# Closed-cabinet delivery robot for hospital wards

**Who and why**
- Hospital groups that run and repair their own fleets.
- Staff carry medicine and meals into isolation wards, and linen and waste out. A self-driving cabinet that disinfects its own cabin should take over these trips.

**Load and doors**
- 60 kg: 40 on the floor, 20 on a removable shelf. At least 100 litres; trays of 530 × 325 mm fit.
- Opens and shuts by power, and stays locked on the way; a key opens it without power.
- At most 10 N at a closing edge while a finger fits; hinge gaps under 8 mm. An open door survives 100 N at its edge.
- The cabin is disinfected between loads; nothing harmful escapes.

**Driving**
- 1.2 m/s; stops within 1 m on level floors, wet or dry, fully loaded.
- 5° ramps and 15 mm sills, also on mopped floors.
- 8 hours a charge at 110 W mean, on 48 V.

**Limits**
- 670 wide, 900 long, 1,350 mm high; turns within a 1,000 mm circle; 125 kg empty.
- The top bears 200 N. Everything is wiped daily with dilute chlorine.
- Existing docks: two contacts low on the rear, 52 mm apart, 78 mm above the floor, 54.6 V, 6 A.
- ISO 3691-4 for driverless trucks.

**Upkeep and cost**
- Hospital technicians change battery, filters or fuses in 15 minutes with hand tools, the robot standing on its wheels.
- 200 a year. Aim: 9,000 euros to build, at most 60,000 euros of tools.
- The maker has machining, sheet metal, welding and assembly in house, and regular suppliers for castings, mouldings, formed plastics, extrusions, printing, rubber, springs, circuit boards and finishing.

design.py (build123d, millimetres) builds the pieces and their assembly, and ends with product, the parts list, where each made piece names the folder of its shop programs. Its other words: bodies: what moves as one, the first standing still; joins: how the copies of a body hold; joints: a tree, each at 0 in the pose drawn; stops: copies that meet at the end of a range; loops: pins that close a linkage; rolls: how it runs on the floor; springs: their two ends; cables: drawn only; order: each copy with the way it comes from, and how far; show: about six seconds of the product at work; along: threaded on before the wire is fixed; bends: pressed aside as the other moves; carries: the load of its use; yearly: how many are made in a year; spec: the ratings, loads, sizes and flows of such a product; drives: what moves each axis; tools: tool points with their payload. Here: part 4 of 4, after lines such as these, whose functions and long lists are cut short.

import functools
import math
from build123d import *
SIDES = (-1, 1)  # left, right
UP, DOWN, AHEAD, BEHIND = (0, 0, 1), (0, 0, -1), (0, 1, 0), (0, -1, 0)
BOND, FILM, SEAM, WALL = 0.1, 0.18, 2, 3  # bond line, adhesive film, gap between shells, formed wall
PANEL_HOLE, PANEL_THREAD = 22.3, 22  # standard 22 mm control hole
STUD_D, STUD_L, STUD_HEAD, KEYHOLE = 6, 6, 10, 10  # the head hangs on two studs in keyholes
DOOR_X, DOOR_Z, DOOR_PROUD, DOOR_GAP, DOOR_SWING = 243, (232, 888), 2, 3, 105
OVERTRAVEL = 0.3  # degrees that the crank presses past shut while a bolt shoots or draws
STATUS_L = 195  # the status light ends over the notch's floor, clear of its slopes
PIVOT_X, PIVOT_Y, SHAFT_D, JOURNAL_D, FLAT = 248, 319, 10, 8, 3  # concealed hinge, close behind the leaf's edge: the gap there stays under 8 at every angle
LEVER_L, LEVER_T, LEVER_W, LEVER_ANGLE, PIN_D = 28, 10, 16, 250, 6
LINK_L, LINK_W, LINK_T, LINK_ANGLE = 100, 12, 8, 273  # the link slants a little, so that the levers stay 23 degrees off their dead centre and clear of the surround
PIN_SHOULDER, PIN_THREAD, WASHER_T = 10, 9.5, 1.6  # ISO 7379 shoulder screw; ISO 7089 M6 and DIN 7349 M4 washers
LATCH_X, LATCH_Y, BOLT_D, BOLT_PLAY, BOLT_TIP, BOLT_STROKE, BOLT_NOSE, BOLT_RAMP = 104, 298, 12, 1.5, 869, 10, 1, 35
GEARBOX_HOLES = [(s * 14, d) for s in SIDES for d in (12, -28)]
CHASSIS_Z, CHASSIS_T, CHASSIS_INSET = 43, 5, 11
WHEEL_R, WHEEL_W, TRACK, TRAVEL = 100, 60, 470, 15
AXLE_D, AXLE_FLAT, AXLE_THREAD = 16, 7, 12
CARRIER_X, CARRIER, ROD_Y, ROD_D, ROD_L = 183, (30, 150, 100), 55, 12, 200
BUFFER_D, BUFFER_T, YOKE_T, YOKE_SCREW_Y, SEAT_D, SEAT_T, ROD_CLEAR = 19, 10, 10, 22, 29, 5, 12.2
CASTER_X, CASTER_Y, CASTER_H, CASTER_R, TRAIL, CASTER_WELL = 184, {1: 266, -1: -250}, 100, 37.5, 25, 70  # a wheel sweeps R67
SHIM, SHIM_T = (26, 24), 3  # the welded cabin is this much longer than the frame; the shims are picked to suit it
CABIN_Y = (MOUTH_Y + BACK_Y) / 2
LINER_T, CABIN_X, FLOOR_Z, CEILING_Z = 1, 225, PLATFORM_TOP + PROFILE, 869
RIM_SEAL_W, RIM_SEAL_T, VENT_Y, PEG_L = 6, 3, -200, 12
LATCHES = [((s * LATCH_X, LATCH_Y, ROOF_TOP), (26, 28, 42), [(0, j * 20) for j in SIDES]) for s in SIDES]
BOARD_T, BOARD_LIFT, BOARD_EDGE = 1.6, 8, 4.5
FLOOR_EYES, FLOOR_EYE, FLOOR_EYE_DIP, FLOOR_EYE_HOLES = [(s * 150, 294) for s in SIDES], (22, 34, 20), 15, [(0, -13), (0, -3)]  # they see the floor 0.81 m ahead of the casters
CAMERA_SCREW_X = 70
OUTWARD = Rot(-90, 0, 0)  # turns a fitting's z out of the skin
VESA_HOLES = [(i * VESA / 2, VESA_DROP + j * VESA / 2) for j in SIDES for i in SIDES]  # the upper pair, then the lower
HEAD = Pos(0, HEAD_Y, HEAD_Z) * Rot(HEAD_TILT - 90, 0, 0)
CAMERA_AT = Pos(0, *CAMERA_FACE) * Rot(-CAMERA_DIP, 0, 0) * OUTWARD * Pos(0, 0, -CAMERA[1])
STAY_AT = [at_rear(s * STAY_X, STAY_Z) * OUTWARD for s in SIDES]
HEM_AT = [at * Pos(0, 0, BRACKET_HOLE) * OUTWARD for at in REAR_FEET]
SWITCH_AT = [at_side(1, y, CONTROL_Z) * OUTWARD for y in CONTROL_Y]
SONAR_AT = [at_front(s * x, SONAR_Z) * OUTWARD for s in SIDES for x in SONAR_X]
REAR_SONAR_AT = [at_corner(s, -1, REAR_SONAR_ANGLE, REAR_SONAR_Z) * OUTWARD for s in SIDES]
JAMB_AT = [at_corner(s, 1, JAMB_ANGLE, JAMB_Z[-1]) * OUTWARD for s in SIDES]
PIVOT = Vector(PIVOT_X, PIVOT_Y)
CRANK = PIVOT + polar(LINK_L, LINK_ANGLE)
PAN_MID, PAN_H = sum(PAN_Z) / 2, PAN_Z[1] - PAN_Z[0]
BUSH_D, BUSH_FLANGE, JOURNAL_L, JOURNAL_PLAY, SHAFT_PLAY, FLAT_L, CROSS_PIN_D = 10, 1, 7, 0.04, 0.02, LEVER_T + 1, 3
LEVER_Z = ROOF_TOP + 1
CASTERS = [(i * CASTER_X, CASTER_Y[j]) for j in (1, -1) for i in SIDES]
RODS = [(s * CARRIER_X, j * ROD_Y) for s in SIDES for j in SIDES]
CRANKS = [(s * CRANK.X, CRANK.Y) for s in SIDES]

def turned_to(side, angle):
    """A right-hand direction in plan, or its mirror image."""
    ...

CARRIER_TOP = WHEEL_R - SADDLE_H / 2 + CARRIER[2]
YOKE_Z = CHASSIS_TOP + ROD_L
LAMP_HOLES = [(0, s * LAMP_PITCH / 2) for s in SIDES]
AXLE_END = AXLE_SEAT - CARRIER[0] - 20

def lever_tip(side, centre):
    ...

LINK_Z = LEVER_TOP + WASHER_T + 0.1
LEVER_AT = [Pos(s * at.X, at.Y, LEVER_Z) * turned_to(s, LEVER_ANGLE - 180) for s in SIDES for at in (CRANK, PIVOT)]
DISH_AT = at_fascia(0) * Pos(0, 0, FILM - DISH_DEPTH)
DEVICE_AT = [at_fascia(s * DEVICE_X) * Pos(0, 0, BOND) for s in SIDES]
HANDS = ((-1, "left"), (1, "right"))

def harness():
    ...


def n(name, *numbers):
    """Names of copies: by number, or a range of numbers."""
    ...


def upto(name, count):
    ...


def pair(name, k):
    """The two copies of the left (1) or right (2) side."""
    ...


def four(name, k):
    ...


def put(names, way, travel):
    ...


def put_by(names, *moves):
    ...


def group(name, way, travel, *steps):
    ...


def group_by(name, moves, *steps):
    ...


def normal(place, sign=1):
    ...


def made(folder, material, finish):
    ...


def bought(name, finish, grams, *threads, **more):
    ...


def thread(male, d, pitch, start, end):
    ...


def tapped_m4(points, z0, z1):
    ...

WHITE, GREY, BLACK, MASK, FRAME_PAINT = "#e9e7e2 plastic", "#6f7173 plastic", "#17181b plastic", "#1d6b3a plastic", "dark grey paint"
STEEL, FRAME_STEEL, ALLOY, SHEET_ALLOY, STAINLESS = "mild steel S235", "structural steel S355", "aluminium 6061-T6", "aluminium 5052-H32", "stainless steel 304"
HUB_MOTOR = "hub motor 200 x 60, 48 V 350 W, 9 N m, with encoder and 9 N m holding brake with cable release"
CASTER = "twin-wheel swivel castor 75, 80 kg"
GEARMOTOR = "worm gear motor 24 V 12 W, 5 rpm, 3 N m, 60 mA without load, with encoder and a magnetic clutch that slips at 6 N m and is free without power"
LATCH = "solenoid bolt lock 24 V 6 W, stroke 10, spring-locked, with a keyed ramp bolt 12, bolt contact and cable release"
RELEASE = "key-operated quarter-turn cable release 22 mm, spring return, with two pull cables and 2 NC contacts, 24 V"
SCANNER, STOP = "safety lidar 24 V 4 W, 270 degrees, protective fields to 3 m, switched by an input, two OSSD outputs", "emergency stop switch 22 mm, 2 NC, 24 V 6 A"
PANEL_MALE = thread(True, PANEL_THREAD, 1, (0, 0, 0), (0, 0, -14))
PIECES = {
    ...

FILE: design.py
    "Front post": made("front_post", "aluminium 6063-T6", "aluminium"), "Rear post": made("rear_post", "aluminium 6063-T6", "aluminium"),
    "Rail": made("rail", "aluminium 6063-T6", "aluminium"), "Sill": made("sill", "aluminium 6063-T6", "aluminium"),
    "Stay": made("stay", STEEL, "zinc steel"), "Liner floor": made("liner_floor", STAINLESS, "stainless steel"), "Liner roof": made("liner_roof", STAINLESS, "stainless steel"),
    "Liner back": made("liner_back", STAINLESS, "stainless steel"), "Mouth frame": made("mouth_frame", STAINLESS, "stainless steel"), "Door gasket": made("door_gasket", "foam", "grey rubber"),
    "Ledge": made("ledge", STAINLESS, "stainless steel"), "Shelf": made("shelf", STAINLESS, "stainless steel"), "Shim": made("shim", SHEET_ALLOY, "aluminium"),
    "Left door": made("left_door", "ABS", WHITE), "Right door": made("right_door", "ABS", WHITE), "Door panel": made("door_panel", SHEET_ALLOY, "aluminium"),
    "Top rib": made("top_rib", "ABS", WHITE), "Bottom rib": made("bottom_rib", "ABS", WHITE), "Door lip": made("door_lip", "silicone", "grey rubber"), "Door knob": made("door_knob", "ABS", GREY),
    "Door check": made("door_check", ALLOY, "aluminium"), "Hinge arm": made("hinge_arm", ALLOY, "aluminium"), "Door shaft": made("door_shaft", "stainless steel 303", "stainless steel"),
    "Lever": made("lever", "steel C45", "zinc steel"), "Link": made("link", "acetal (POM)", BLACK),
    "Camera mount": made("camera_mount", STEEL, FRAME_PAINT), "Neck": made("neck", STEEL, "#e9e7e2 paint"), "Neck cover": made("neck_cover", "PA12", WHITE),
    "Screen housing": made("screen_housing", "PC-ABS", WHITE), "Bezel": made("bezel", "PC-ABS", WHITE),
    "Rear shell": made("rear_shell", "ABS", GREY), "Left shell": made("left_shell", "ABS", WHITE), "Right shell": made("right_shell", "ABS", WHITE),
    "Door surround": made("door_surround", "ABS", WHITE), "Apron": made("apron", "ABS", WHITE), "Slot floor": made("slot_floor", "ABS", WHITE), "Collar": made("collar", "ABS", WHITE),
    "Top deck": made("top_deck", "ABS", WHITE), "Vent strip": made("vent_strip", "ABS", WHITE), "Fascia": made("fascia", "ABS", BLACK),
    "Foot block": made("foot_block", "ABS", WHITE), "Shell block": made("shell_block", "ABS", WHITE), "Jamb block": made("jamb_block", "ABS", WHITE), "Pillar": made("pillar", "ABS", WHITE),
    "Collar block": made("collar_block", "ABS", WHITE), "Shell bracket": made("shell_bracket", STEEL, "zinc steel"), "Deck rib": made("deck_rib", "ABS", WHITE),
    "Deck bearer": made("deck_bearer", "ABS", WHITE), "Rim seal": made("rim_seal", "foam", "grey rubber"), "Neck seal": made("neck_seal", "rubber EPDM", "grey rubber"),
    "Ring diffuser": made("ring_diffuser", "acrylic", "#8f94ff plastic"), "Disc": made("disc", "acrylic", "#15154d plastic"), "Light band": made("light_band", "acrylic", "#c9ccd1 plastic"),
    "Left tail lens": made("left_tail_lens", "resin", "#f4f4ff plastic"), "Right tail lens": made("right_tail_lens", "resin", "#f4f4ff plastic"),
    "Camera window": made("camera_window", "acrylic", "#050508 plastic"),
    "Contact sleeve": made("contact_sleeve", "brass C360", "nickel"), "Filter holder": made("filter_holder", STAINLESS, "stainless steel"), "Plug block": made("plug_block", "ABS", WHITE),
    # bought units
    "Hub motor stator": bought(HUB_MOTOR, "blackened steel", 2800, thread(True, AXLE_THREAD, 1.75, (0, 0, AXLE_END + 21), (0, 0, AXLE_END))), "Hub motor wheel": bought(HUB_MOTOR, "black rubber", 2300),
    "Caster plate": bought(CASTER, "zinc steel", 220), "Caster fork": bought(CASTER, "zinc steel", 330), "Caster wheel": bought(CASTER, "dark grey rubber", 260),
    "Linear bushing": bought("linear ball bushing LM12UU, sealed", "steel", 42), "Pivot bush": bought("flanged polymer plain bush 8 x 10 x 6", "#c9b25a plastic", 1),
    "Battery": bought("lithium battery pack 48 V 30 Ah, 13 x 6 cells 21700, with protection board (BMS) and thermistor", "#1f58b8 plastic", 10000),
    "Motor driver": bought("dual servo driver 48 V, 2 x 15 A (30 A peak), CAN, with brake outputs, safe torque off, safe direction, safely limited speed and a safe speed signal", BLACK, 450), "Contactor": bought("DC contactor 48 V 50 A, coil 24 V 2 W", BLACK, 150),
    "Main fuse": bought("fuse holder, two ways, with fuses 58 V 40 A and 15 A", BLACK, 90), "Converter 24 V": bought("DC converter 48 V to 24 V 120 W", "aluminium", 300),
    "Converter 12 V": bought("DC converter 48 V to 12 V 120 W", "aluminium", 300), "Safety relay": bought("configurable safety relay 24 V 3 W, ten two-channel inputs, six safe outputs, 6 A contacts", "yellow plastic", 300),
    "Lidar": bought(SCANNER, BLACK, 220), "Lidar window": bought(SCANNER, "#6e0a0e plastic", 60),
    "Door motor": bought(GEARMOTOR, "zinc steel", 420, *tapped_m4(GEARBOX_HOLES, 0, -9)), "Door motor shaft": bought(GEARMOTOR, "steel", 20),
    "Latch": bought(LATCH, "zinc steel", 150), "Latch bolt": bought(LATCH, "stainless steel", 60), "Trunk ring": bought("self-adhesive cable ring 26, on a stand-off", "white plastic", 8),
    "Hinge pin": bought("spring pin ISO 8752 3 x 16", "blackened steel", 0.6), "Check pin": bought("spring pin ISO 8752 6 x 20", "blackened steel", 2.7),
    "Door sensor": bought("coded magnetic safety switch 24 V, 2 NO, on within 8 mm", "yellow plastic", 25), "Door magnet": bought("coded magnet 12 x 6 for a safety switch", "yellow plastic", 4),
    "Floor sensor": bought("time-of-flight cliff sensor 24 V 0.5 W, to 2 m, two switching outputs", BLACK, 20, *[thread(False, 3, 0.5, (*at, 0), (*at, 9)) for at in FLOOR_EYE_HOLES]),
    "Computer": bought("fanless computer 12 V 35 W", "dark grey paint", 1500), "Radio": bought("Wi-Fi, 4G and lift radio with antennas, 12 V 4 W", BLACK, 220),
    "Speaker": bought("boxed loudspeaker 4 ohm 5 W", BLACK, 110), "Depth camera": bought("depth camera, USB 5 V 2.5 W", BLACK, 250, *tapped_m4([(s * CAMERA_SCREW_X, 0) for s in SIDES], 0, 9)),
    "Display": bought("13.3 inch touch display 12 V 10 W with microphone, VESA 75", "#101218 plastic", 1300, *tapped_m4(VESA_HOLES, WALL, WALL + 9)),
    "UV lamp": bought("UV-C lamp fitting 24 V 13 W with ballast and wire guard", "#b9b4e6 plastic", 340, *tapped_m4(LAMP_HOLES, 0, -9)),
    "Cabin lamp": bought("wall bar lamp, LED, 24 V 4 W", "white plastic", 180, *tapped_m4(LAMP_HOLES, 0, -9)), "Fan": bought("fan 80 x 25, 24 V 2 W", BLACK, 80),
    "Front bumper": bought("rubber safety contact edge on its carrier rail, front", "black rubber", 600), "Rear bumper": bought("rubber safety contact edge on its carrier rail, rear", "black rubber", 300),
    "Ring light": bought("LED strip 12 V 5 W, blue, 0.9 m", "#4a50ff plastic", 20), "Headlight": bought("LED strip 12 V 1 W, 80 mm", "white plastic", 3),
    "Tail light": bought("LED strip 12 V 1 W, 100 mm", "white plastic", 3), "Status light": bought(f"LED strip 24 V 1 W, {STATUS_L} mm, smoked sleeve", "#77787a plastic", 6),
    "Pilot lamp": bought("LED indicator 8 mm, 24 V 0.2 W", "white plastic", 3), "Sonar": bought("ultrasonic sensor 12 V, RS485", "#d8d6d0 plastic", 12),
    "Code reader": bought("code reader module, USB 5 V 1 W", "#b4b0b0 plastic", 40), "Keypad": bought("card reader with four keys, 24 V 1 W", "#303236 plastic", 45),
    "Stop switch": bought(STOP, "#3a3a3c plastic", 45, PANEL_MALE), "Stop button": bought(STOP, "#8c1c1c plastic", 15), "Docking eye": bought("infrared docking sensor 12 V, M22", BLACK, 30, PANEL_MALE),
    "Key switch": bought("key switch 22 mm, 60 V 2 A", "stainless steel", 50, PANEL_MALE), "Charge socket": bought("charging socket 22 mm, 60 V 10 A", BLACK, 35, PANEL_MALE),
    "Door release": bought("key-operated cable release 22 mm, two pull cables", "stainless steel", 90, PANEL_MALE),
    "Brake release": bought(RELEASE, "stainless steel", 110, PANEL_MALE), "Brake lever": bought(RELEASE, "stainless steel", 15),
    "Rear sonar": bought("ultrasonic sensor 24 V 0.5 W, two switching outputs", "#5c5e60 plastic", 12),
    "Shell socket": bought("drawer connector socket, 20 ways, 30 V 3 A", BLACK, 25), "Shell plug": bought("floating drawer connector plug, 20 ways, 30 V 3 A", BLACK, 20),
    "Lead clip": bought("self-adhesive cable clip 12", "white plastic", 2), "Filter": bought("H13 filter cassette 100 x 100 x 20, with a black carbon layer and a foam gasket", "dark grey plastic", 45),
    "Ring terminal": bought("ring terminal M4, 1.5 mm2, tinned copper", "nickel", 1), "Contact washer": bought("conical spring washer DIN 6796 4", "stainless steel", 0.4),
    "Display stud": bought("shoulder screw 6 x 6, M4", "stainless steel", 4, thread(True, 4, 0.7, (0, 0, 0), (0, 0, -10))), "Leaf washer": bought("heavy washer DIN 7349 4.3", "stainless steel", 1.2),
    "Panel nut": bought("panel nut M22 x 1", "nickel", 8, thread(False, PANEL_THREAD, 1, (0, 0, 0), (0, 0, 5))),
    "Neck bush": bought("nylon cable bush 20 x 24 x 5", BLACK, 2, material="PA6"),
    "Grommet": bought("rubber grommet 26 x 32 x 5", "black rubber", 5, material="rubber"),
    "Slot nut": bought("T-slot nut M5, slot 6", "zinc steel", 4, thread(False, 5, 0.8, (0, 0, -1.5), (0, 0, 4.2))),
    "Board spacer": bought("hexagon spacer M3 x 8, male and female", "brass", 2, thread(True, 3, 0.5, (0, 0, 0), (0, 0, -6)), thread(False, 3, 0.5, (0, 0, BOARD_LIFT), (0, 0, BOARD_LIFT - 6))),
    "Link pin": bought("shoulder screw ISO 7379 6 x 10, M5", "blackened steel", 6, thread(True, 5, 0.8, (0, 0, 0), (0, 0, -PIN_THREAD))),
    # standard parts; in the base, frame and drives a screw without a lock nut is set with medium threadlocker
    **{name: {"bought": size} for size, names in {
        "ISO4762 M4x10": ["Cover screw"], "ISO4762 M4x22": ["Block screw"], "ISO4762 M6x16": ["Caster screw"], "ISO4762 M6x20": ["Neck screw"],
        "ISO7380 M3x6": ["Board screw"], "ISO7380 M3x8": ["Floor sensor screw"], "ISO7380 M3x16": ["Sensor screw"], "ISO7380 M4x6": ["Slot screw", "Strap screw"],
        "ISO7380 M4x8": ["Unit screw", "Lamp screw", "Mount screw", "Camera screw", "Corner screw"], "ISO7380 M4x10": ["Tray screw", "Dock screw", "Jamb screw", "Stay screw"],
        "ISO7380 M4x12": ["Leaf screw"], "ISO7380 M4x16": ["Foot screw", "Bumper screw", "Display screw"], "ISO7380 M4x35": ["Fan screw"], "ISO7380 M5x12": ["Sill screw"],
        "ISO7380 M6x16": ["Chassis screw", "Deck screw"], "ISO7380 M6x20": ["Post screw"], "ISO7380 M6x40": ["Rail screw", "Check screw"], "ISO7380 M6x45": ["Back screw"],
        "ISO10642 M4x12": ["Motor screw"], "ISO10642 M4x40": ["Contact screw"], "ISO10642 M6x20": ["Yoke screw"], "ISO4026 M4x5": ["Lever set screw"], "ISO4026 M4x12": ["Pillar peg", "Shell peg"], "ISO4026 M6x20": ["Axle set screw"],
        "TAPPING 2.9x9.5": ["Surround screw", "Plug screw"], "STUD M4x10": ["Filter stud"],
        "ISO10511 M4": ["Contact nut", "Fan nut", "Filter nut"], "CLINCH M6": ["Caster nut"], "ISO7040 M6": ["Neck nut"], "ISO7040 M12": ["Axle nut"], "ISO7089 M12": ["Axle washer"], "ISO7089 M4": ["Lamp washer"],
        "ISO7089 M6": ["Link washer", "Check washer"], "INSERT M4x8": ["Insert"]}.items() for name in names}}

BODIES, JOINTS, JOINS, ORDER = {"frame": n("Chassis")}, [], [], []


def joined(kind, first, others):
    JOINS.extend([other, first, kind] for other in others)


def hinge(name, parent, at, axis, **more):
    JOINTS.append({"name": name, "type": "hinge", "on": parent, "moves": name, "at": list(at), "axis": list(axis), **more})


CASTER_NAMES = [f"{row} {name}" for row in ("front", "rear") for _, name in HANDS]
for k, (name, (x, y)) in enumerate(zip(CASTER_NAMES, CASTERS), 1):
    BODIES[f"{name} swivel"], BODIES[f"{name} caster"] = n("Caster fork", k), n("Caster wheel", k)
    hinge(f"{name} swivel", "frame", (x, y, CASTER_H - 15), UP)
    hinge(f"{name} caster", f"{name} swivel", (x, y - TRAIL, CASTER_R), (-1, 0, 0))

for k, (s, name) in enumerate(HANDS, 1):
    bushings, ribs, unlocked = pair("Linear bushing", k) + pair("Linear bushing", k + 2), n("Top rib", k) + n("Bottom rib", k), {f"{name} latch": BOLT_STROKE}
    BODIES[f"{name} carrier"] = [f"{piece}-{k}" for piece in ("Carrier", "Hub motor stator", "Axle washer", "Axle nut", "Axle set screw")] + bushings + pair("Bushing tube", k)
    BODIES[f"{name} wheel"] = n("Hub motor wheel", k)
    BODIES[f"{name} door"] = n(f"{name.title()} door") + n("Door panel", k) + n("Door shaft", k) + ribs + pair("Hinge arm", k) + pair("Hinge pin", k) \
        + [f"{piece}-{2 * k}" for piece in ("Lever", "Lever set screw", "Link washer", "Link pin")] + n("Door lip") * (s < 0) + n("Door knob") * (s > 0) + n("Door magnet", k) + four("Leaf washer", k) + four("Leaf screw", k)
    BODIES[f"{name} crank"] = n("Door motor shaft", k) + [f"{piece}-{2 * k - 1}" for piece in ("Lever", "Lever set screw", "Link washer", "Link pin")]
    BODIES[f"{name} link"], BODIES[f"{name} latch"] = n("Link", k), n("Latch bolt", k)
    JOINTS.append({"name": f"{name} latch", "type": "slide", "on": "frame", "moves": f"{name} latch", "at": list(LATCHES[s > 0][0]), "axis": list(UP), "range": [0, BOLT_STROKE]})
    JOINTS.append({"name": f"{name} suspension", "type": "slide", "on": "frame", "moves": f"{name} carrier", "at": [s * CARRIER_X, 0, WHEEL_R], "axis": list(UP),
                   "range": [-TRAVEL, TRAVEL]})
    hinge(f"{name} wheel", f"{name} carrier", (s * TRACK / 2, 0, WHEEL_R), (-1, 0, 0))
    hinge(f"{name} door", "frame", (s * PIVOT_X, PIVOT_Y, PAN_MID), (0, 0, -s), range=[-OVERTRAVEL, DOOR_SWING], after=unlocked)
    hinge(f"{name} crank", "frame", (*CRANKS[s > 0], LEVER_Z), (0, 0, -s), range=[-OVERTRAVEL, DOOR_SWING], after=unlocked)
    hinge(f"{name} link", f"{name} crank", (*lever_tip(s, CRANK), LINK_Z + LINK_T / 2), UP, after=unlocked)
    joined("glue", f"Carrier-{k}", bushings)  # retaining compound
    joined("glue", f"{name.title()} door-1", ribs + n("Door knob") * (s > 0))
    joined("glue", f"Top rib-{k}", n("Door magnet", k))
    joined("glue", f"Door panel-{k}", ribs + n("Door lip") * (s < 0))
    joined("press", f"Door shaft-{k}", pair("Hinge pin", k))  # spring pins are 0.3 to 0.7 over their holes, and are drawn as fitted
    joined("glue", f"{name.title()} shell-1", n("Shell block", 10 + k) + pair("Shell block", k) + pair("Shell block", k + 2) + n("Ring diffuser", k))
    joined("glue", f"Ring diffuser-{k}", n("Ring light", k) + n("Disc", k))
    joined("glue", f"{name.title()} tail lens-1", n("Rear shell") + n("Tail light", k))
    for ledge_copy in pair("Ledge", k):
        joined("rests", ledge_copy, n("Shelf"))
    joined("glue", f"Deck bearer-{k}", n("Pillar", k, k + 2, k + 4))
    joined("press", ("Front bridge-1", "Rear bridge-1")[k - 1], n("Caster nut", range(8 * k - 7, 8 * k + 1)))

BODIES["brake release"] = n("Brake lever")
hinge("brake release", "frame", SWITCH_AT[3].position, normal(SWITCH_AT[3]), range=[0, 90], holds_by="hand")

joined("weld", "Chassis-1", n("Front bridge") + n("Rear bridge"))  # MIG fillets
joined("weld", "Liner floor-1", n("Liner roof") + n("Liner back") + n("Mouth frame") + pair("Ledge", 1))  # TIG, ground smooth
joined("weld", "Liner roof-1", n("Liner back") + n("Mouth frame") + pair("Ledge", 2))
joined("glue", "Chassis-1", upto("Buffer", 4))
JOINS += [[f"Buffer-{k + 4}", f"Spring sleeve-{k}", "glue"] for k in range(1, 5)]
joined("glue", "Battery strap-1", n("Battery pad"))
joined("glue", "Mouth frame-1", n("Door gasket"))
joined("glue", "Liner back-1", upto("Trunk ring", 2))
joined("press", "Liner back-1", upto("Filter stud", 4))  # the hardened kind for stainless sheet, flush inside the cabin
joined("glue", "Rear shell-1", upto("Rear sonar", 2) + upto("Lead clip", 3) + n("Plug block"))
JOINS += [[f"Check pin-{k}", f"Door check-{k}", "press"] for k in range(1, 5)]
joined("press", "Scanner deck-1", n("Pivot bush", 1, 2))
joined("press", "Roof plate-1", n("Pivot bush", 3, 4))
joined("press", "Neck-1", n("Neck bush"))
joined("glue", "Apron-1", upto("Foot block", 2) + n("Shell block", 13, 14) + n("Slot floor") + n("Light band"))
joined("glue", "Light band-1", upto("Headlight", 2))
joined("glue", "Door surround-1", n("Shell block", 9, 10) + upto("Jamb block", 6) + upto("Sonar", 4) + n("Status light"))
joined("glue", "Collar-1", upto("Collar block", 4))
joined("glue", "Top deck-1", upto("Pillar", 6) + upto("Deck rib", 5) + upto("Deck bearer", 2) + upto("Rim seal", 2) + n("Neck seal") + n("Vent strip") + n("Fascia"))
joined("glue", "Fascia-1", n("Camera window") + n("Code reader") + n("Keypad"))
joined("glue", "Camera window-1", n("Pilot lamp"))
joined("glue", "Bezel-1", n("Display") + n("Screen housing"))
JOINS += [[f"Insert-{k}", host, "press"] for k, host in enumerate(upto("Foot block", 2) + 2 * n("Dock block") + upto("Pillar", 6) + upto("Jamb block", 6), 1)]  # knurled and set hot


def drive_module(k, s):
    return group(f"drive {k}", UP, 230, {"put": n("Carrier", k)}, put(pair("Linear bushing", k), UP, 100), put(pair("Bushing tube", k), UP, 70),
                 put(pair("Linear bushing", k + 2), UP, 30), put(n("Hub motor stator", k) + n("Hub motor wheel", k), (s, 0, 0), 60),
                 put(n("Axle washer", k), (-s, 0, 0), 30), put(n("Axle nut", k), (-s, 0, 0), 30), put(n("Axle set screw", k), UP, 30), put(pair("Guide rod", k), UP, 140),
                 put(pair("Spring", k), UP, 90),
                 *[step for j in (2 * k - 1, 2 * k) for step in group(f"seat {j}", UP, 70, {"put": n("Spring sleeve", j)}, put(n("Buffer", j + 4), DOWN, 20))],
                 put(n("Yoke", k), UP, 20), put(pair("Yoke screw", k), UP, 30))


def door_checks(k, s):
    return [put(pair("Door check", k), AHEAD, 120), *[put_by(pair(name, k), (0, -45, 0), (s * 70, 0, 0)) for name in ("Check washer", "Check screw")]]


def door(k, s, name):
    """The leaf slides onto its arms and is screwed to them; in service it comes off the same way, with the door open."""
    across = normal(turned_to(s, LEVER_ANGLE - 180) * OUTWARD, -s)
    return [*group_by(f"door {k}", [(0, 0, JOURNAL_L + 2), (8 * s, 13, 0), (0, 140, 0)],
                      {"put": n("Door panel", k)}, put(n("Top rib", k) + n("Bottom rib", k), AHEAD, 100), put(n("Door magnet", k), UP, 10),
                      put(n(f"{name.title()} door"), AHEAD, 60), *[put(n("Door lip"), BEHIND, 10)] * (s < 0), *[put(n("Door knob"), AHEAD, 20)] * (s > 0),
                      *group(f"hinge {k}", (s, 0, 0), 130, {"put": n("Door shaft", k)}, put(n("Hinge arm", 2 * k - 1), UP, 600), put(n("Hinge arm", 2 * k), UP, 120), put(pair("Hinge pin", k), across, 20)),
                      put(four("Leaf washer", k), BEHIND, 20), put(four("Leaf screw", k), BEHIND, 20)),
            put(pair("Check pin", k), DOWN, 22)]


def side_shell(k, s, name):
    out, inside = (s, 0, 0), (-s, 0, 0)
    controls = [put(n("Key switch") + n("Charge socket") + n("Door release"), normal(SWITCH_AT[0]), 45), put(n("Brake release") + n("Brake lever"), normal(SWITCH_AT[3]), 45),
                put(n("Panel nut", range(3, 7)), normal(SWITCH_AT[0], -1), 40)] if s > 0 else []
    return group_by(f"shell {k}", [(0, 0, PEG_L - CHASSIS_T + 1), (80 * s, 0, 0)], {"put": n(f"{name.title()} shell")},
                    put(pair("Shell block", k) + pair("Shell block", k + 2) + n("Shell block", 10 + k), inside, 40),
                    put(n("Ring diffuser", k), out, 20), put(n("Ring light", k), out, 20), put(n("Disc", k), out, 20), *controls)


SCREEN = normal(HEAD)
ORDER += [
    {"put": n("Chassis")}, put(n("Front bridge") + n("Rear bridge"), UP, 20),
    put(upto("Caster nut", 16), UP, 20), *[put(n("Caster plate", k) + n("Caster fork", k) + n("Caster wheel", k), DOWN, 70) for k in range(1, 5)],
    put(upto("Caster screw", 16), DOWN, 120), put(upto("Buffer", 4), UP, 70), put(upto("Shell peg", 2), DOWN, 30),
    *drive_module(1, -1), *drive_module(2, 1), put(upto("Chassis screw", 4), DOWN, 30),
    put([f"{unit}-1" for unit in ("Motor driver", "Contactor", "Converter 24 V", "Converter 12 V")], UP, 220), put(n("Lidar") + n("Lidar window"), UP, 160),
    put(upto("Unit screw", 14), UP, 220), put(upto("Board spacer", 4), UP, 170), put(n("Base board"), UP, 160), put(upto("Board screw", 4), UP, 160),
    *group("dock", BEHIND, 40, {"put": n("Dock block")}, put(n("Insert", 3, 4), DOWN, 12), put(upto("Contact sleeve", 4), AHEAD, 30), put(upto("Dock contact", 2), BEHIND, 10),
           put(upto("Contact screw", 4), BEHIND, 45), put(upto("Ring terminal", 2), AHEAD, 14), put(upto("Contact washer", 4), AHEAD, 12), put(upto("Contact nut", 4), AHEAD, 12)),
    put(upto("Dock screw", 2), DOWN, 30), put(upto("Shell bracket", 4), UP, 70), put(n("Rear bumper"), DOWN, 30), put(upto("Foot screw", 4), DOWN, 30),
    *group("slot", UP, 160, {"put": n("Slot roof")}, put(upto("Floor sensor", 2), UP, 20), put(upto("Floor sensor screw", 4), DOWN, 20)), put(upto("Slot screw", 2), UP, 160),
    put(upto("Spacer", 8), UP, 220), put(n("Chassis screw", range(5, 13)), DOWN, 30),
    *group("frame", UP, 30, {"put": n("Scanner deck")}, put(n("Pivot bush", 1, 2), UP, 10), put(upto("Grommet", 3), UP, 12), put(n("Shell peg", range(3, 7)), DOWN, 20),
           put(n("Main fuse") + n("Safety relay") + n("Shell socket"), UP, 30), put(n("Unit screw", range(15, 21)) + n("Board spacer", range(5, 9)), UP, 110),
           put(n("Power board"), UP, 110), put(n("Board screw", range(5, 9)), UP, 110),
           *[step for k in (1, 2, 3) for step in group(f"sill {k}", UP, 30, {"put": n("Sill", k)}, put(n("Slot nut", 2 * k - 1), BEHIND, 60), put(n("Slot nut", 2 * k), AHEAD, 60))],
           put(upto("Sill screw", 6), DOWN, 20), put(upto("Front post", 2) + upto("Rear post", 2), UP, 40), put(upto("Post screw", 4), DOWN, 30)),
    put(upto("Deck screw", 12), UP, 650),
    *group_by("cabin", [(0, SHIM_T / 2, 0), (0, 0, 650)], {"put": n("Liner floor")}, put(pair("Ledge", 1), UP, 320),
           *group("liner roof", UP, 600, {"put": n("Liner roof")}, put(pair("Ledge", 2), DOWN, 320)),
           *group("liner back", BEHIND, 20, {"put": n("Liner back")}, put(upto("Filter stud", 4), AHEAD, 15)), put(n("Mouth frame"), AHEAD, 20), put(n("Door gasket"), AHEAD, 20),
           *[step for k, (s, lamp) in enumerate(zip(SIDES, ("UV lamp", "Cabin lamp")), 1) for step in (
               put_by(n(lamp), (-60 * s, 0, 0), (0, 320, 0)), put(pair("Lamp washer", k), (s, 0, 0), 40), put(pair("Lamp screw", k), (s, 0, 0), 40))],
           put(upto("Trunk ring", 2), BEHIND, 20)),
    put(n("Rail", 1, 2), (-1, 0, 0), 80), put(n("Rail", 3, 4), (1, 0, 0), 80), put(upto("Rail screw", 4), AHEAD, 140),
    *[put(pair("Shim", k), (s, 0, 0), 60) for k, s in enumerate(SIDES, 1)],
    put(upto("Stay", 2), BEHIND, 130), put(upto("Back screw", 4), BEHIND, 160), put_by(n("Shelf"), (0, 0, 30), (0, 650, 0)),
    *[step for k, (s, _) in enumerate(HANDS, 1) for step in door_checks(k, s)],
    *[step for k, (s, name) in enumerate(HANDS, 1) for step in door(k, s, name)],
    *group("roof", UP, 60, {"put": n("Roof plate")}, put(n("Pivot bush", 3, 4), DOWN, 10), put(n("Grommet", 4, 5, 6), UP, 12), put(upto("Door sensor", 2), DOWN, 20), put(upto("Sensor screw", 4), DOWN, 30),
           *[put(n("Door motor", k) + n("Door motor shaft", k), DOWN, 30) for k in (1, 2)], put(upto("Motor screw", 8), UP, 20),
           put(n("Computer") + n("Radio") + n("Speaker") + n("Camera mount"), UP, 30), *[put(n("Latch", k) + n("Latch bolt", k), UP, 40) for k in (1, 2)],
           put(n("Unit screw", range(21, 33)) + upto("Mount screw", 2), UP, 110),
           put(n("Board spacer", range(9, 13)), UP, 110), put(n("Cabinet board"), UP, 110), put(n("Board screw", range(9, 13)), UP, 110),
           put(n("Depth camera"), AHEAD, 80), put(upto("Camera screw", 2), normal(CAMERA_AT, -1), 20), put(n("Neck"), UP, 110), put(upto("Neck screw", 4), UP, 240), put(upto("Neck nut", 4), DOWN, 40),
           put(n("Neck bush"), normal(HEAD, -1), 12)),
    put(n("Post screw", range(5, 9)), UP, 40), put(upto("Lever", 4), UP, 30),
    *[put(n("Lever set screw", k), tuple(Plane(at).x_dir), 40) for k, at in enumerate(LEVER_AT, 1)], put(upto("Link washer", 4), UP, 30), put(upto("Link", 2), UP, 30), put(upto("Link pin", 4), UP, 30),
    *group("apron", AHEAD, 160, {"put": n("Apron")}, put(n("Shell block", 13, 14), BEHIND, 40),
           *[step for j in (1, 2) for step in group(f"foot {j}", BEHIND, 40, {"put": n("Foot block", j)}, put(n("Insert", j), DOWN, 12))],
           put(n("Light band"), AHEAD, 140), put(upto("Headlight", 2), BEHIND, 130), put(n("Slot floor"), UP, 20)),
    put(n("Block screw", 11, 12), DOWN, 80), put(n("Front bumper"), DOWN, 40), put(upto("Bumper screw", 2) + upto("Corner screw", 2), DOWN, 30),
    *group("surround", AHEAD, 130, {"put": n("Door surround")}, put(n("Shell block", 9, 10), BEHIND, 100),
           *[step for j in range(1, 7) for step in group(f"jamb {j}", BEHIND, 40, {"put": n("Jamb block", j)}, put(n("Insert", 10 + j), BEHIND, 12))],
           *[put(n("Sonar", k), normal(at), 30) for k, at in enumerate(SONAR_AT, 1)], put(n("Status light"), AHEAD, 20),
           *[put(n("Surround screw", k), normal(at), 15) for k, at in enumerate(JAMB_AT, 1)]),
    put(upto("Jamb screw", 6), BEHIND, 20),
    *[step for k, (s, name) in enumerate(HANDS, 1) for step in side_shell(k, s, name)],
    *group("collar", BEHIND, 420, {"put": n("Collar")}, put(upto("Collar block", 4), DOWN, 30)), put(upto("Block screw", 10), UP, 110),
    *group("deck", UP, 240, {"put": n("Top deck")}, put(upto("Deck rib", 5), DOWN, 70), put(upto("Deck bearer", 2), DOWN, 70),
           *[step for j in range(1, 7) for step in group(f"pillar {j}", DOWN, 70, {"put": n("Pillar", j)}, put(n("Insert", 4 + j), DOWN, 12))], put(upto("Pillar peg", 4), DOWN, 20),
           put(n("Vent strip"), DOWN, 70), put(upto("Rim seal", 2), DOWN, 70), put(n("Neck seal"), UP, 20),
           *group("fascia", AHEAD, 120, {"put": n("Fascia")}, put(n("Camera window"), normal(DISH_AT), 20), put(n("Pilot lamp"), normal(DISH_AT), 25),
                  put(n("Code reader"), normal(DEVICE_AT[0]), 25), put(n("Keypad"), normal(DEVICE_AT[1]), 25))),
    put(n("Foot screw", 5, 6), DOWN, 20),
    *group_by("head", [Plane(HEAD).y_dir * -KEYHOLE, Vector(SCREEN) * 60], {"put": n("Screen housing")}, put(n("Display"), SCREEN, 40), put(n("Bezel"), SCREEN, 20),
              put(upto("Display stud", 2), normal(HEAD, -1), 20)),
    put(upto("Display screw", 2), normal(HEAD, -1), 20), put(n("Neck cover"), BEHIND, 200), put(upto("Cover screw", 2), BEHIND, 120),
    # service runs backward from here, with the robot on the floor: six screws free the rear shell, which unplugs as it slides off;
    # behind it lie the fuses, the filters, the battery and the top deck's two screws
    *group("outlet", BEHIND, 60, {"put": n("Filter holder")}, put(n("Fan"), BEHIND, 20), put(upto("Fan screw", 4), AHEAD, 45), put(upto("Fan nut", 4), BEHIND, 12), put(n("Filter"), AHEAD, 30)),
    *group("inlet", BEHIND, 60, {"put": n("Filter holder", 2)}, put(n("Filter", 2), AHEAD, 30)), put(upto("Filter nut", 4), BEHIND, 60),
    *group("battery", BEHIND, 320, {"put": n("Battery tray")}, put(n("Battery"), UP, 30),
           *group("strap", UP, 150, {"put": n("Battery strap")}, put(n("Battery pad"), DOWN, 150)), put(upto("Strap screw", 4), UP, 150)),
    put(upto("Tray screw", 4), BEHIND, 70),
    *group("rear shell", BEHIND, 440, {"put": n("Rear shell")}, put(n("Left tail lens") + n("Right tail lens"), AHEAD, 420), put(upto("Tail light", 2), AHEAD, 420),
           put(n("Stop switch") + n("Stop button"), BEHIND, 70), put(n("Docking eye"), BEHIND, 40), put(n("Panel nut", 1, 2), AHEAD, 60),
           *[put(n("Rear sonar", k), normal(at), 30) for k, at in enumerate(REAR_SONAR_AT, 1)], put(upto("Lead clip", 3), AHEAD, 420),
           *group("plug", AHEAD, 420, {"put": n("Plug block")}, put(n("Shell plug"), AHEAD, 20), put(upto("Plug screw", 2), AHEAD, 30))),
    *[put(n("Stay screw", k), normal(at), 20) for k, at in enumerate(STAY_AT + HEM_AT, 1)]]

product = {
    "name": "Hospital delivery robot",
    "yearly": 200,
    "pieces": PIECES,
    "bodies": BODIES,
    "joins": JOINS,
    "joints": JOINTS,
    "stops": [{"joint": f"{name} suspension", "at": at, "between": between} for k, (_, name) in enumerate(HANDS, 1)
              for at, between in ((-TRAVEL, n("Carrier", k) + n("Buffer", 2 * k)), (TRAVEL, n("Linear bushing", 2 * k + 4) + n("Buffer", 2 * k + 4)))]
             + [{"joint": f"{name} latch", "at": at, "between": n("Latch bolt", k) + n("Latch", k)} for k, (_, name) in enumerate(HANDS, 1) for at in (0, BOLT_STROKE)],
    # the lip brushes the right door whenever the two leaves pass each other
    "bends": [["Door lip-1", other] for other in ("Door panel-2", "Right door-1")],
    "loops": [{"between": [f"{name} link", f"{name} door"], "at": [*lever_tip(s, PIVOT), LINK_Z + LINK_T / 2], "axis": list(UP)} for s, name in HANDS],
    "springs": [{"copy": f"Spring-{k}", "from": ["frame", [x, y, YOKE_Z - SEAT_T]], "to": [f"{HANDS[x > 0][1]} carrier", [x, y, CARRIER_TOP]]} for k, (x, y) in enumerate(RODS, 1)],
    "rolls": {"along": list(AHEAD), "wheels": [[f"{name} wheel", f"Hub motor wheel-{k}"] for k, (_, name) in enumerate(HANDS, 1)]
              + [[f"{name} caster", f"Caster wheel-{k}"] for k, name in enumerate(CASTER_NAMES, 1)]},
    # Wheels: 9 N m each holds 60 kg of load on a 5 degree ramp; the peak of 18 is for sills. The driver speeds up at 0.5 m/s2 and brakes with 9 N m a wheel at most,
    #     at which the empty robot keeps its casters down. The wheels bear 680 N: on a mopped floor (0.3) they pass 204 N, and the loaded robot needs 179 on the ramp.
    # Stopping from 1.2 m/s, loaded, with 0.1 s of response: 0.70 m dry or wet, 1.95 m down the ramp (0.75 and 2.6 m if the rolling drag is 1%, not 2%). Where the gyro reads over 2 degrees, and before a mapped ramp, it slows to 0.6 m/s.
    #     It backs at 0.05 m/s at most (the mean of both wheels), which the driver watches safely, and then stands within 6 mm (8 mm down the ramp); the rear bumper leads the dock contacts by 13.
    # Doors: 0.6 N m (under 75 N on a finger at a leaf's corner; none fits the hinge's gap) until both leaves' switches have closed on both channels, 1.3 degrees from shut.
    "drives": [drive for k, (_, name) in enumerate(HANDS, 1) for drive in (
        {"joint": f"{name} wheel", "by": n("Hub motor stator", k) + n("Hub motor wheel", k), "rated": 9, "peak": 18, "speed": 690, "brake": True},
        {"joint": f"{name} crank", "by": n("Door motor", k) + n("Door motor shaft", k), "rated": 3, "peak": 6, "speed": 30},
        {"joint": f"{name} latch", "by": n("Latch", k) + n("Latch bolt", k), "rated": 5, "peak": 8, "speed": 200})],
    "tools": [{"on": "Liner floor-1", "at": [0, CABIN_Y, FLOOR_Z + LINER_T], "payload_kg": 60}],
    "carries": [{"on": ["Liner floor-1"], "newtons": 400}, {"on": ["Shelf-1"], "newtons": 200}],
    # 48 V, 40 A: battery (enabled by the key switch) > 40 A fuse > contactor > motor driver > both hub motors, 20 A peak each; one lead a wheel, looped for the suspension,
    #     carries phases, encoder and brake. 48 V, 5 A: 15 A fuse > power board (XT60) > both converters. Each returns to the battery by its own lead; the frame floats,
    #     with a 1 megohm bleed. 54.6 V, 6 A: dock contacts or charge socket (XT30) > diodes and 10 A fuse of the power board > 15 A fuse > battery.
    # 24 V, 5 A: converter > power board > safety relay (lidar, floor sensors, rear sonars and contactor coil hang on it), and by the trunk > cabinet board > cabin lamp, fan, status light, pilot lamp and keypad.
    # Switched 24 V, 4 A: power board > the safety relay's contacts > trunk > cabinet board > door motors (1 A each at most, with encoders and clutches), latches and UV lamp.
    # 12 V, 10 A: converter > power board > computer (display, depth camera, code reader, radio and speaker hang on it), docking eye, tail lights, and base board > front sonars,
    #     ring lights and headlights. CAN links base board, motor driver, battery and cabinet board; the cabinet board and the lidar talk to the computer.
    # Stop circuit: the stop button > safety relay > contactor, the driver's torque-off and the switched 24 V: all six drives are dead, the brakes fall in, the doors swing free.
    #     The lidar's two safe outputs (field 2.8 m at full speed; 0.9 m while the driver's safe speed signal, through the relay, tells of 0.6 m/s or less), both floor sensors (no floor within 1.3 m) and the front bumper > safety relay > the driver's safe-direction
    #     input for ahead: it stops, and may only back away. The rear bumper and both rear sonars (0.1 m; the dock stands further off its wall) > the input for backward: it may only go ahead.
    #     The brake release's contact > safety relay > torque-off, while its key is held and its cables lift the brakes; that needs no power, nor does the key that draws both bolts.
    # Rear shell: stop button (4 cores), rear sonars (4 each), docking eye (3) and tail lights (2 each) > its plug > the socket on the scanner deck > safety relay and power board.
    #     With the shell off, the stop circuit is open.
    # Cabin air: top bay's vent strip > roof plate's slots > rear bay > inlet filter > cabin > outlet filter > fan. The filters' carbon layers keep the UV light in.
    # UV interlock: both leaf switches and both bolt contacts in series hold a relay in the lamp's plus; the leaf switches' second contacts gate its minus.
    # The boards' plug housings, the other ring terminals, cable ties and the battery leads' service loop are left undrawn
    "cables": harness(),
    "order": ORDER,
    "show": [{"move": {"roll": 700}, "seconds": 1.8},
             {"move": {f"{name} latch": BOLT_STROKE for _, name in HANDS}, "seconds": 0.2},
             {"move": {f"{name} crank": DOOR_SWING for _, name in HANDS}, "seconds": 1.8},
             {"light": True, "seconds": 0.6},
             {"move": {"left crank": 0, "right crank": 25}, "seconds": 1.4},
             {"move": {"right crank": 0}, "seconds": 0.4},
             {"move": {f"{name} latch": 0 for _, name in HANDS}, "seconds": 0.2},
             {"move": {"roll": 1200}, "seconds": 1.3}],
    "spec": {"size": [597, 798, 1217], "grams": 100000,
             "volts": 48, "watts": 110, "run_hours": 8},
}
